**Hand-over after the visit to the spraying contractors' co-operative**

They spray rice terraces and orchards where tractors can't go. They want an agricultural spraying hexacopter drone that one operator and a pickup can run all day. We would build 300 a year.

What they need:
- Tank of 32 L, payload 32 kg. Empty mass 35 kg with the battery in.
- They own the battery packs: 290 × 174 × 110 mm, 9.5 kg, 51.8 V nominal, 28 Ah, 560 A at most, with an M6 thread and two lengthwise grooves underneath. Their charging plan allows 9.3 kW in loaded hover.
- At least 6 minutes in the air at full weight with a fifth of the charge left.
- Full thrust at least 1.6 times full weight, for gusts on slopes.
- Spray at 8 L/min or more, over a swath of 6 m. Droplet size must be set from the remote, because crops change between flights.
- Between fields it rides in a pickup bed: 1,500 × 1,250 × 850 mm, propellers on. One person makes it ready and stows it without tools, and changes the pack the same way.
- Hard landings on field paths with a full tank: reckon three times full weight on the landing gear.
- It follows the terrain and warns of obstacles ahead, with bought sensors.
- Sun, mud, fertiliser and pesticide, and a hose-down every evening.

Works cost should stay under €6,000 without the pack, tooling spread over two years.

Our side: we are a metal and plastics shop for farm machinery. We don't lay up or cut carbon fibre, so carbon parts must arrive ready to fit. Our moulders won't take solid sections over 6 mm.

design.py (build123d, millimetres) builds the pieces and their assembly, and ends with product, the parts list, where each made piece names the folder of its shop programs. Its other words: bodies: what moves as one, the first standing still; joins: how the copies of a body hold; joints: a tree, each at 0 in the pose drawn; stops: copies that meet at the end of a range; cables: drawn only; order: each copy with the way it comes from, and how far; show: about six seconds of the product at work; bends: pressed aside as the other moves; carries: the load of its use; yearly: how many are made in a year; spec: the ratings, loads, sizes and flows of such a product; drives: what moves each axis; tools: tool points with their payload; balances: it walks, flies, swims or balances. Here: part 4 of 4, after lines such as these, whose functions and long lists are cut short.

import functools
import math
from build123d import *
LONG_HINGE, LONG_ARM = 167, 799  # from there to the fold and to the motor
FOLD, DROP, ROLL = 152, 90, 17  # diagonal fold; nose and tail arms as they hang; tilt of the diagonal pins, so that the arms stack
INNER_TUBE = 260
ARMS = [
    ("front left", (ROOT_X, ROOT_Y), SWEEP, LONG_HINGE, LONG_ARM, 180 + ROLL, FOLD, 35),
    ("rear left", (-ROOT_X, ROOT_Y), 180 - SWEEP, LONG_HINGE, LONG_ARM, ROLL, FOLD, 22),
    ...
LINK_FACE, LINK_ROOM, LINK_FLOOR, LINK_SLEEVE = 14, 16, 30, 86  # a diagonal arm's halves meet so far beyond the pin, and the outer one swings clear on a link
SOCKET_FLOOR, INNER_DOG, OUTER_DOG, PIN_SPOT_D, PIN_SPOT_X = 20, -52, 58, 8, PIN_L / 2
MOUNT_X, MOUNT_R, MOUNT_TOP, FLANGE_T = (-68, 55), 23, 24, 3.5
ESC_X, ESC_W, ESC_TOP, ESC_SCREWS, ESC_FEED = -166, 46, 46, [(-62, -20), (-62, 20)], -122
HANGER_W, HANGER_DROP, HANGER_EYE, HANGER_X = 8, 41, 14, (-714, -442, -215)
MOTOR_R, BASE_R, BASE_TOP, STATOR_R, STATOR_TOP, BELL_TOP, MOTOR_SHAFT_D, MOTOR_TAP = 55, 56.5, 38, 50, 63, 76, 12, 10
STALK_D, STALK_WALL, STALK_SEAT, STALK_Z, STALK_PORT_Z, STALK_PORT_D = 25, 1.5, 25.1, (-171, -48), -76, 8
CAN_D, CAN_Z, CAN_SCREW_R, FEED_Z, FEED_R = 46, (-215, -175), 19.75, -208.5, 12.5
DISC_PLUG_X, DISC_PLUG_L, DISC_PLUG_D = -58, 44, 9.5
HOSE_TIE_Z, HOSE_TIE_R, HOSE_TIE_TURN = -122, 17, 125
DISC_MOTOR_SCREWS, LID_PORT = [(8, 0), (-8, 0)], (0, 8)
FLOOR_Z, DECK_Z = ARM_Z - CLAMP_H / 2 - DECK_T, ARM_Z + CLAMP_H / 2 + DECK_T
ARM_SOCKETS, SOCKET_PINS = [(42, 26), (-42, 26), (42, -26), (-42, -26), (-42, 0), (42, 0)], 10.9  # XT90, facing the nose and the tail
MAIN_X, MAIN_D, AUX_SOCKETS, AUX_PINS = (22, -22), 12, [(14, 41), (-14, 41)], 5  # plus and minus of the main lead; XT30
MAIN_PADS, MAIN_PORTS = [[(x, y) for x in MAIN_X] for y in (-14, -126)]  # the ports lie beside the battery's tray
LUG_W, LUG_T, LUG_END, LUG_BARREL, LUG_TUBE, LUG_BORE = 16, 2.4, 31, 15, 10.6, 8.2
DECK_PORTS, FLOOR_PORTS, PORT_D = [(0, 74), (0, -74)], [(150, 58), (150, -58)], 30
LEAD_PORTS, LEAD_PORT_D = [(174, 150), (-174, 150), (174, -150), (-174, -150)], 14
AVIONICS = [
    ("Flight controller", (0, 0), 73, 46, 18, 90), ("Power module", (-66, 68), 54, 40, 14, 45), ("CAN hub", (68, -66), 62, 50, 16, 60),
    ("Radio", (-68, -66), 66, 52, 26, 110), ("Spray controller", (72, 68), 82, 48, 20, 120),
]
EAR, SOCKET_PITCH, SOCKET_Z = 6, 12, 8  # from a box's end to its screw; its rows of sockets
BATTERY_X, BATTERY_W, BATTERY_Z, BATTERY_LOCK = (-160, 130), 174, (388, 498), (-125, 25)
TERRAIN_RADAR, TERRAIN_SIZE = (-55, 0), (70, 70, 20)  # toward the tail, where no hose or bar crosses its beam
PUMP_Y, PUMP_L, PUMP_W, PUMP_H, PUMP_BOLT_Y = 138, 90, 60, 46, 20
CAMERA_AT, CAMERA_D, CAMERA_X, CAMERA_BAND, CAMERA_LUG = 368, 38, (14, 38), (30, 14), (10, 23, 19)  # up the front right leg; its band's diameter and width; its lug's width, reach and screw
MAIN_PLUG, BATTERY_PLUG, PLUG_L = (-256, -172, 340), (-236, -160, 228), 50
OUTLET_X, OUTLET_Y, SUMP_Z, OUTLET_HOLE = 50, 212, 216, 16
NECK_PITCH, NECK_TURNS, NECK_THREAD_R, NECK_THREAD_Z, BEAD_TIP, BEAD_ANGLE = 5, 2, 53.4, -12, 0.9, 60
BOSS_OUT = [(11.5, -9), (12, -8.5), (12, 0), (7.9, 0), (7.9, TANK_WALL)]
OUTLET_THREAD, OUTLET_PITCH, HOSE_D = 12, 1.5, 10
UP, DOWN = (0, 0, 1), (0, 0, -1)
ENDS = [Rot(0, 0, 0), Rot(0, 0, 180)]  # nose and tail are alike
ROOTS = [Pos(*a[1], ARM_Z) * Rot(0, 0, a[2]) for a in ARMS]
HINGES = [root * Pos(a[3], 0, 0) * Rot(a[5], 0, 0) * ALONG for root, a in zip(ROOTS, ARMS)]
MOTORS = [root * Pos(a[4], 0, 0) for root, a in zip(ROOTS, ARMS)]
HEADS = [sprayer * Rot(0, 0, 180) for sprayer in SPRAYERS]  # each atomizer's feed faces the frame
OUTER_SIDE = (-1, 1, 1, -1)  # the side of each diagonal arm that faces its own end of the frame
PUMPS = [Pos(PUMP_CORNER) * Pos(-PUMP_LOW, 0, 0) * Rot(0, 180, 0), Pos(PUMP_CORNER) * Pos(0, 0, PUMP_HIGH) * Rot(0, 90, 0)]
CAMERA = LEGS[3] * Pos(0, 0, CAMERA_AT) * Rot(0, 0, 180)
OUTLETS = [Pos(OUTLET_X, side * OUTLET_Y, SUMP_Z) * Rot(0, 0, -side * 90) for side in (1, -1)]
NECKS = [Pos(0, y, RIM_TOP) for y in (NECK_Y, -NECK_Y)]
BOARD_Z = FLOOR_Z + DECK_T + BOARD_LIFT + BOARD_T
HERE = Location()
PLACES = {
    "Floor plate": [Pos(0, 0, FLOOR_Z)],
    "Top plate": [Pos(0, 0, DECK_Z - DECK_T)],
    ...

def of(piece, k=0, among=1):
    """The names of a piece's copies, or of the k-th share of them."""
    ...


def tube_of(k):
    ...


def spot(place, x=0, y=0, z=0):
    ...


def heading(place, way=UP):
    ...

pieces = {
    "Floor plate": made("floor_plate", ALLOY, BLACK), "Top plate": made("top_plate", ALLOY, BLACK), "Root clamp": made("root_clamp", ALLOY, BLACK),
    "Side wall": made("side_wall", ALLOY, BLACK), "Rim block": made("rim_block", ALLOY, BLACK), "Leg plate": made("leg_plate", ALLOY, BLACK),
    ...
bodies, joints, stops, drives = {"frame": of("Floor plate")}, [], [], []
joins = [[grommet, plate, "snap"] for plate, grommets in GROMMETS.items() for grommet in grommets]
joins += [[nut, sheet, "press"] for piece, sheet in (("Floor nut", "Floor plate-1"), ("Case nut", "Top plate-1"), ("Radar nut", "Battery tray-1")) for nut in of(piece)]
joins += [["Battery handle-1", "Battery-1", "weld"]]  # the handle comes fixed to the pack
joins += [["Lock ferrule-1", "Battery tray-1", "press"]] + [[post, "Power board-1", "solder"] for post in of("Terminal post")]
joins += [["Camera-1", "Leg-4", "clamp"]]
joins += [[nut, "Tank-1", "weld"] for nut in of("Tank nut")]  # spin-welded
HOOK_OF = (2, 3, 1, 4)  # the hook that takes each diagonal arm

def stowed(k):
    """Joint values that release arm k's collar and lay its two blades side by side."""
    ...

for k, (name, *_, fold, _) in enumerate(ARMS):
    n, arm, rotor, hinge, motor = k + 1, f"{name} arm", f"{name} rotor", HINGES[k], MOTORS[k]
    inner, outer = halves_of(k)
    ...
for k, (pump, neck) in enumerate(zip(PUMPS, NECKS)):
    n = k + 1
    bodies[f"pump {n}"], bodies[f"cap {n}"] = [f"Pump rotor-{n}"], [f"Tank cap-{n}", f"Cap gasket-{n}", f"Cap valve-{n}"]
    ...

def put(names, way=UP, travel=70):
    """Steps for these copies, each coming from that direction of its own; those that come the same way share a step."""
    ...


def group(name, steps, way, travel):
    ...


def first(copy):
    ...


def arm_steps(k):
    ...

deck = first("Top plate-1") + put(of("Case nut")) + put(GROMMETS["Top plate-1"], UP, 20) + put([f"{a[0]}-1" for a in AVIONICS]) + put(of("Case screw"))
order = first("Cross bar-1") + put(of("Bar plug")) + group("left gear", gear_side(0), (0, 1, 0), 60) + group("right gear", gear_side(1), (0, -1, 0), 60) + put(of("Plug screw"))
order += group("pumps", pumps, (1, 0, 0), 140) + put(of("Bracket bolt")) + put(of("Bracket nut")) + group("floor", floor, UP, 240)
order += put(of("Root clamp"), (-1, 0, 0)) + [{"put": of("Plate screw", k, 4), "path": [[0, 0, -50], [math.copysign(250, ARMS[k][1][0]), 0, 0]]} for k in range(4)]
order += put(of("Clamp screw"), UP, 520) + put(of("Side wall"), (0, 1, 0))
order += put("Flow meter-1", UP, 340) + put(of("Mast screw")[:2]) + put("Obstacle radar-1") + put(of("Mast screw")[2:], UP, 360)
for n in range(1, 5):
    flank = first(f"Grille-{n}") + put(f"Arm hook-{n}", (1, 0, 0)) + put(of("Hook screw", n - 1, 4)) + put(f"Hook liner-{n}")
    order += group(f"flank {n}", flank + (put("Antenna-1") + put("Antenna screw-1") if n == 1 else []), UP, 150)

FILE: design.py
for k, root in enumerate(ROOTS):
    order += group(f"arm {k + 1}", arm_steps(k), heading(root, (1, 0, 0)), 160) + put(f"Root dog-{k + 1}", UP, 20)
order += group("deck", deck, UP, 160) + put(of("Tank rim"), (0, 1, 0)) + put(of("Rim screw"))
for n in range(1, 5):
    order += group(f"clip {n}", first(f"Cover clip-{n}") + put(f"Clip nut-{n}", UP, 10), UP, 70)
order += put(of("Clamp bolt"), UP, 80) + put(of("Cover"), UP, 140) + put(of("Cover washer"), UP, 15) + put(of("Cover screw"), UP, 15)
order += group("tank", first("Tank-1") + put(of("Filler neck")) + put(of("Outlet boss") + of("Tank nut"), DOWN) + put(of("Tank outlet"), DOWN), UP, 520) + put(of("Tank screw"), UP, 30)
for n in (1, 2):
    order += [{"group": f"filler {n}", "steps": first(f"Tank cap-{n}") + put(f"Cap gasket-{n}", DOWN) + put(f"Cap valve-{n}", UP, 20)}]
    order += [{"put": [f"@filler {n}"], "path": [[0, 0, 3 * NECK_PITCH], [0, 0, 30]], "lead": NECK_PITCH, "at": spot(NECKS[n - 1])}]
order += put(of("Propeller hub")) + put(of("Hub screw")) + put(of("Blade sleeve")) + put(of("Blade washer")[::2]) + put(of("Blade CW") + of("Blade CCW")) + put(of("Blade washer")[1::2])
order += put(of("Blade spring")) + put(of("Hub plate")) + put(of("Post screw") + of("Blade bolt")) + put(["Main plug-1", "Battery plug-1"], DOWN)
order += [{"put": ["Battery-1", "Battery handle-1"], "path": [[-300, 0, 0], [0, 0, -100]]}] + put("Battery lock-1")


# ---------------------------------------------------------------- cables and hoses
def run(place, *corners, body="frame"):
    """Corners of a cable's way, given in a place's own frame."""
    return [(body, (place * Pos(corner)).position) for corner in corners]


def cable(d, finish, corners, bend=3.6):
    """A cable along these corners, each rounded to a radius of so many diameters."""
    ways = [(b - a).normalized() for (_, a), (_, b) in zip(corners, corners[1:])]
    stations = [(*corners[0], ways[0])]
    for (body, at), come, go in zip(corners[1:], ways, ways[1:]):
        half = math.radians(come.get_angle(go)) / 2
        reach = bend * d * math.tan(half)
        middle = (body, at + (go - come) * reach * math.tan(half / 2) / (2 * math.sin(half) + 1e-9), (come + go).normalized())
        stations += [middle] if reach < 2 else [(body, at - come * reach, come), *[middle] * (half > 0.45), (body, at + go * reach, go)]
    stations.append((*corners[-1], ways[-1]))
    return {"d": d, "finish": finish, "through": [[body, [round(v, 2) for v in at], [round(v, 4) for v in way]] for body, at, way in stations]}


def socket(box, n, side, reach=22):
    """A lead's first two corners, out of the n-th socket of a box on the deck, counted from its middle."""
    _, (x, y), _, width, *_ = next(a for a in AVIONICS if a[0] == box)
    return run(Pos(x + n * SOCKET_PITCH, y, DECK_Z + SOCKET_Z), (0, side * (width / 2 - 3), 0), (0, side * (width / 2 + reach), 0))


def snake(mouth, start, end, y, z):
    """Waves inside a tube; they pay out the 50 mm that the folded hinge takes."""
    steps = round((end - start) / 40)
    return [(mouth, y, z)] + [(start + (end - start) * n / steps, y + 11 * (-1) ** n * (0 < n < steps), z) for n in range(steps + 1)]


def along_arm(k, y, z, feed):
    """Through arm k's tubes and its fold, and up into the controller. At a diagonal fold the leads lie side by side over the link."""
    name, _, _, hinge, motor, *_ = ARMS[k]
    mouth, end, arm = hinge - SOCKET_FLOOR - INNER_TUBE - 16, motor + ESC_FEED, f"{name} arm"
    inner = run(ROOTS[k], *snake(mouth, mouth + 35, hinge - 30, y, z))
    knuckle = run(HINGES[k], (y, z - 2, LINK_FACE - 1)) + run(HINGES[k], (y, z - 2, LINK_ROOM), body=arm) if k < 4 else []
    start = hinge + (60 if k < 4 else 30)
    return inner + knuckle + run(ROOTS[k], *snake(start, start, end - 45, y, z)[1:], (end + feed, y, z), (end + feed, y, 21), body=arm)


def under_arm(k, y):
    """Through the hangers' eyes, slack under the fold; the last corner lies just past the outermost hanger."""
    hinge, arm = LONG_HINGE - LONG_ARM, f"{ARMS[k][0]} arm"
    first, second, third = [[(x + side * 10, y, -HANGER_DROP) for side in (-1, 1)] for x in HANGER_X]
    return run(MOTORS[k], *first, (hinge - 25, y, -62)) + run(MOTORS[k], (hinge + 70, y, -72), *second, (sum(HANGER_X[1:]) / 2, y, -50), *third, body=arm)


# Rails
#   51.8 V (58.8 full) from the 14S 28 Ah pack (560 A): 180 A in loaded hover (2,800 rpm, 112 N a rotor), 300 A in a climb, and for seconds 450 A at full speed
#     (3,850 rpm, 1.8 times the full weight). Battery lead, anti-spark plug (the isolator, 500 A at peak), main lead of 35 mm2, lugs bolted to the power board's M8 posts.
#     Six XT90 sockets (90 A at peak), each 29 A in hover and 75 A at full speed: leads of 6 mm2 inside the arms to the 150 A controllers,
#     and from each three phase leads of 6 mm2 to its motor (40 A in hover, 120 A while it speeds up).
#     Ceramic fuse 5 A, XT30, a sheath of 2 x 0.5 mm2: power module.
#     Ceramic fuse 15 A, XT30, a red and a black silicone lead of 1.5 mm2: spray controller, and from it four disc motors (2.6 A each, by an M8 plug) and two pump motors (1.2 A each),
#     11.6 A at most, since the discs run at full speed only up to half the flow.
#   12 V, 4 A from the power module: CAN hub, and from it both radars; radio, and from it the camera and, by coaxial leads, both whips.
#   12 V, 0.2 A from each motor controller: its arm lamp.
#   5 V, 2 A from the power module: flight controller, and from it the antenna.  5 V from the spray controller: flow meter and both level switches.
# Each motor controller takes its command by a signal lead from the flight controller, reports its current by the same lead, and finds the rotor's angle without an encoder.
# It is set to 75 A of supply at most, and to 3,600 rpm until the blades have been tried at full speed.
# The flight controller adds these currents up and reads the pack's voltage from the power module, for its warning of a low battery.
# The leads of 3, 4 and 5 mm to signals, lamps, power module, pumps and disc motors are sheaths of several cores
RED, DARK, CLEAR, SMOKED = "red rubber", "black rubber", "#dfe3e0 plastic", "#9ba2a5 plastic"
SLEEVED = ("#e2c3c9 plastic", "#d3d6e2 plastic")  # plus and minus of an arm, in the clear sleeves that guard them at the fold
SIGNALS = [(1, 1), (-1, 1), (1, -1), (-1, -1), (0, -1), (0, 1)]  # each arm's socket on the flight controller
FEEDS = [[(3, RED, AUX_PINS / 2), (3, DARK, -AUX_PINS / 2)], [(4, RED, 0)]]  # each XT30's leads: diameter, colour, place across the plug
cables = []
for k, (name, (root_x, root_y), *_) in enumerate(ARMS):
    arm, motor = f"{name} arm", MOTORS[k]
    outlet = Pos(*ARM_SOCKETS[k], BOARD_Z + 5.5) * ENDS[ARM_SOCKETS[k][0] < 0]
    for finish, side in zip(SLEEVED, (-1, 1)):
        cables.append(cable(5.5, finish, run(outlet, (20, side * SOCKET_PINS / 2, 0), (46 - side * outlet.position.X * root_y / 2500, side * SOCKET_PINS / 2, 0)) + along_arm(k, side * 3.2, -2, 4)))
    n, side = SIGNALS[k]
    port = Pos(n * 6, side * (DECK_PORTS[0][1] - 7), 0)
    lead = socket("Flight controller", n, side, 8) + run(port, (0, 0, 576), (0, 0, 539)) + (run(HERE, ((k - 4.5) * 200, side * 34, 539)) if k > 3 else [])
    cables.append(cable(3, DARK, lead + along_arm(k, 0, 4.5, -12)))
    for y in (-5.8, 0, 5.8):
        cables.append(cable(5.5, DARK, run(motor, (MOUNT_X[0] - 2, y, 32), (10.5 - BASE_R, y, 32), body=arm)))
    cables.append(cable(3, DARK, run(motor, (ESC_FEED + 14, 0, 21), (ESC_FEED + 14, 0, 0), (MOUNT_X[1] - 12, 0, 0), body=arm)))

for lug, port, (x, z), y in zip(PLACES["Lead lug"], MAIN_PORTS, ((-190, 450), (-205, 464)), (6.5, -6.5)):
    main = run(lug, (LUG_END - 1, 0, LUG_TUBE / 2), (lug.position.Y - port[1], 0, LUG_TUBE / 2)) + run(HERE, (*port, z), (x, -106, z)) + run(Pos(MAIN_PLUG), (0, y, 36 - y), (0, y, -2))
    pack = run(Pos(BATTERY_X[0], -56 + y, sum(BATTERY_Z) / 2), (-18, 0, 0), (-62, -4, 0), (-84 - y, -40, -120)) + run(Pos(BATTERY_PLUG), (0, y, 24), (0, y, -2))
    cables += [cable(MAIN_D, DARK, main, 3.1), cable(MAIN_D, DARK, pack, 3.1)]

for (x, y), side, box, n, leads in zip(AUX_SOCKETS, (1, -1), ("Spray controller", "Power module"), (-2.5, 1), FEEDS):
    rise = run(Pos(x, y, BOARD_Z + 2.6), (0, 12, 0), (-side * 9, 39, 0), (-side * 9, 39, 78))
    mouth, out = socket(box, n, 1)
    feed = rise + [("frame", out[1] + (0, 0, 34)), out, mouth]
    cables += [cable(d, finish, [(body, at + (across, 0, 0)) for body, at in feed]) for d, finish, across in leads]

for start, between, end in (
    (("Power module", 1, -1, 12), [], ("Flight controller", -2, 1, 12)),
    (("Power module", 0, -1), [(-66, -12, 584), (50, -12, 590)], ("CAN hub", -1.5, 1, 16)),
    (("Power module", -1, -1), [], ("Radio", -0.5, 1)),
    (("Flight controller", -2, -1, 9), [], ("Radio", 1.5, 1, 8)),
    (("Flight controller", 2, -1, 9), [], ("CAN hub", -0.5, 1, 9)),
    (("Spray controller", -1.5, -1), [], ("CAN hub", 0.5, 1)),
):
    cables.append(cable(3, DARK, socket(*start) + run(HERE, *between) + socket(*end)[::-1]))

for k, (n, side, between) in enumerate([(2.5, 1, []), (-1.5, 1, [(20, 128, 580)]), (-0.5, -1, [(130, -30, 590)]), (-2.5, -1, [(45, -4, 592), (-130, -30, 596)])]):
    arm, motor, (x, y), left = f"{ARMS[k][0]} arm", MOTORS[k], LEAD_PORTS[k], 1 if k < 2 else -1
    outer, plug, tie = OUTER_SIDE[k], PLACES["Disc plug"][k], PLACES["Hose tie"][k]
    lead = socket("Spray controller", n, side) + run(HERE, *between, (x, y + 1.8 * left, 582), (x, y + 1.8 * left, 492)) + under_arm(k, 4 * outer)
    lead += run(plug, (0, 0, -DISC_PLUG_L), (0, 0, 1 - DISC_PLUG_L / 2), body=arm)
    tail = run(plug, (0, 0, DISC_PLUG_L / 2 - 1), body=arm) + run(motor, (5, 0, STALK_PORT_Z), body=arm) + run(HEADS[k], (*LID_PORT, -150), (*LID_PORT, CAN_Z[1]), body=arm)
    start = [(166, 33 * left, 475.5), (166, 110 * left, 475.5)] if x > 0 else [(166, 33 * left, 459.5), (166, 100 * left, 459.5), (100, 100 * left, 479), (-182, 98 * left, 479)]
    hose = run(HERE, *start) + under_arm(k, -2.5 * outer) + run(motor, (-110, -2.5 * outer, -44), (-30, 34 * outer, -38), (40, 34 * outer, -40), (36, -28 * outer, -68), body=arm)
    hose += run(tie, (HOSE_TIE_R + 0.3, 0, 24), (HOSE_TIE_R + 0.3, 0, -10), body=arm) + run(HEADS[k], (32, 0, -166), (32, 0, FEED_Z + 12), body=arm)
    cables += [cable(4, DARK, lead), cable(4, DARK, tail), cable(8, SMOKED, hose)]

for whip, (x, y), side, between in zip(PLACES["Whip"], LEAD_PORTS[1::2], (1, -1), ([(-140, 10, 582)], [])):
    y -= 2.4 * side
    cables.append(cable(3, DARK, socket("Radio", -1.5, side, 14) + run(HERE, *between, (x, y, 574), (x, y, 476), (x + 6, y - 18 * side, 452)) + run(whip, (0, 0, 24), (0, 0, 11))))

LEFT_PORT, RIGHT_PORT = [Pos(x, y, 0) for x, y in FLOOR_PORTS]


def down(port, x, y, z=490, top=588):
    return run(port, (x, y, top), (x, y, z))


cables += [
    cable(5, DARK, socket("Spray controller", 2.5, -1, 44) + run(HERE, (140, 8, 572)) + down(LEFT_PORT, -3, -6) + run(HERE, (143, 142, 400), (138, 178, 250), (138, 174, 200))),  # upper pump
    cable(5, DARK, socket("Spray controller", 1.5, -1, 52) + run(HERE, (136, -10, 590)) + down(LEFT_PORT, -7, 3, 490, 604) + run(HERE, (135, 142, 400), (130, 198, 225), (134, 196, 96), (106, 174, 96))),  # lower pump
    cable(3, DARK, socket("Spray controller", 0.5, -1, 64) + run(HERE, (150, -16, 578)) + down(LEFT_PORT, 5, -7, 503) + run(HERE, (156, 20, 503), (156, 20, 487))),  # flow meter
    cable(3, DARK, socket("Spray controller", 1.5, 1, 30) + run(HERE, (124, 120, 590)) + down(LEFT_PORT, 0, 9) + run(HERE, (150, 124, 470), (149, 143, 400), (122, 206, 215), (85, 212, 158), (OUTLET_X, OUTLET_Y, 158), (OUTLET_X, OUTLET_Y, 179))),  # level switches
    cable(3, DARK, socket("Spray controller", 0.5, 1, 16) + run(HERE, (84, 108, 612), (128, -40, 612)) + down(RIGHT_PORT, 0, -9, 490, 606) + run(HERE, (122, -140, 410), (122, -206, 215), (85, -212, 158), (OUTLET_X, -OUTLET_Y, 158), (OUTLET_X, -OUTLET_Y, 179))),
    cable(3, DARK, socket("CAN hub", 1.5, 1) + down(RIGHT_PORT, 4, 6, 400) + run(HERE, (165, -36, 400), (189, -36, 400))),  # obstacle radar
    cable(3, DARK, socket("CAN hub", 0.5, -1, 28) + run(HERE, (116, -116, 592)) + down(RIGHT_PORT, -7, 0, 378, 598) + run(HERE, (128, -12, 378), (TERRAIN_RADAR[0] + TERRAIN_SIZE[1] / 2 - 3, -12, 378))),  # terrain radar
    cable(3, DARK, socket("Radio", 1.5, -1, 30) + run(HERE, (90, -128, 580)) + down(RIGHT_PORT, 6, -5, 444, 604) + run(CAMERA, (26, 0, 60), (26, 0, CAMERA_D / 2 - 0.5))),  # camera
    cable(3, DARK, socket("Flight controller", 2, 1, 12) + run(HERE, (60, 30, 594)) + down(LEFT_PORT, 8, 2, 540) + run(HERE, (172, 76.75, 540), (212, 76.75, 540), (252, 72, 630), (252, 72, 654))),  # antenna
]

# Hoses: each lobe to its pump, each pump to its channel of the flow meter, all clear of the nose arm's swing
ELBOWS = [outlet * Pos(0, 0, BOSS_OUT[0][1] - 19) for outlet in OUTLETS]


def pump_port(k, x, reach):
    return run(PUMPS[k], (x, -PUMP_L / 2 + 4, PUMP_H / 2), (x, -PUMP_L / 2 - 10 - reach, PUMP_H / 2))


cables += [
    cable(HOSE_D, CLEAR, run(ELBOWS[1], (10, 0, 0), (50, 0, 0)) + run(HERE, (64, -90, 124)) + pump_port(0, 14, 40)[::-1]),
    cable(HOSE_D, CLEAR, run(ELBOWS[0], (10, 0, 0), (60, 0, 0), (170, 0, -30)) + pump_port(1, 14, 41)[::-1]),
    cable(HOSE_D, CLEAR, pump_port(0, -14, 62) + run(HERE, (84, 18, 200), (166, -22, 350), (166, -22, 455))),
    cable(HOSE_D, CLEAR, pump_port(1, -14, 41) + run(HERE, (140, 42, 290), (166, 22, 370), (166, 22, 455))),
]

spin = lambda turns: {**{f"{a[0]} rotor": 360 * turns for a in ARMS}, **{f"{a[0]} disc": 720 * turns for a in ARMS[:4]}, "pump 1": 360 * turns, "pump 2": 360 * turns}
parked = {joint: value + 360 * 6 * joint.endswith("rotor") for k in range(6) for joint, value in stowed(k).items()}

product = {
    "name": "Agricultural spraying hexacopter, 32 L",
    "yearly": 300,
    "pieces": pieces,
    "bodies": bodies,
    "joins": joins,
    "joints": joints,
    "stops": stops,
    "bends": [[f"Hook liner-{hook}", tube_of(k)] for k, hook in enumerate(HOOK_OF)],
    "drives": drives,
    "tools": [{"on": "Tank-1", "at": [0, 0, 520], "payload_kg": 32}],  # it holds 33.7 L to the brim
    "balances": True,
    "cables": cables,
    "order": order,
    "show": [
        {"move": spin(6), "seconds": 3.5, "steady": True},
        {"move": {joint: value for joint, value in parked.items() if "blade" not in joint}, "seconds": 0.7},
        {"move": {joint: value for joint, value in parked.items() if "blade" in joint}, "seconds": 0.7},
        {"move": {"front left fold": FOLD, "rear right fold": FOLD}, "seconds": 1},
        {"move": {"nose fold": DROP, "tail fold": DROP}, "seconds": 0.7},
        {"move": {"front right fold": FOLD, "rear left fold": FOLD}, "seconds": 1},
    ],
    "carries": [{"on": ["Tank-1"], "newtons": 315}],
    "spec": {"grams": 35000, "volts": 51.8, "watts": 9300},
}
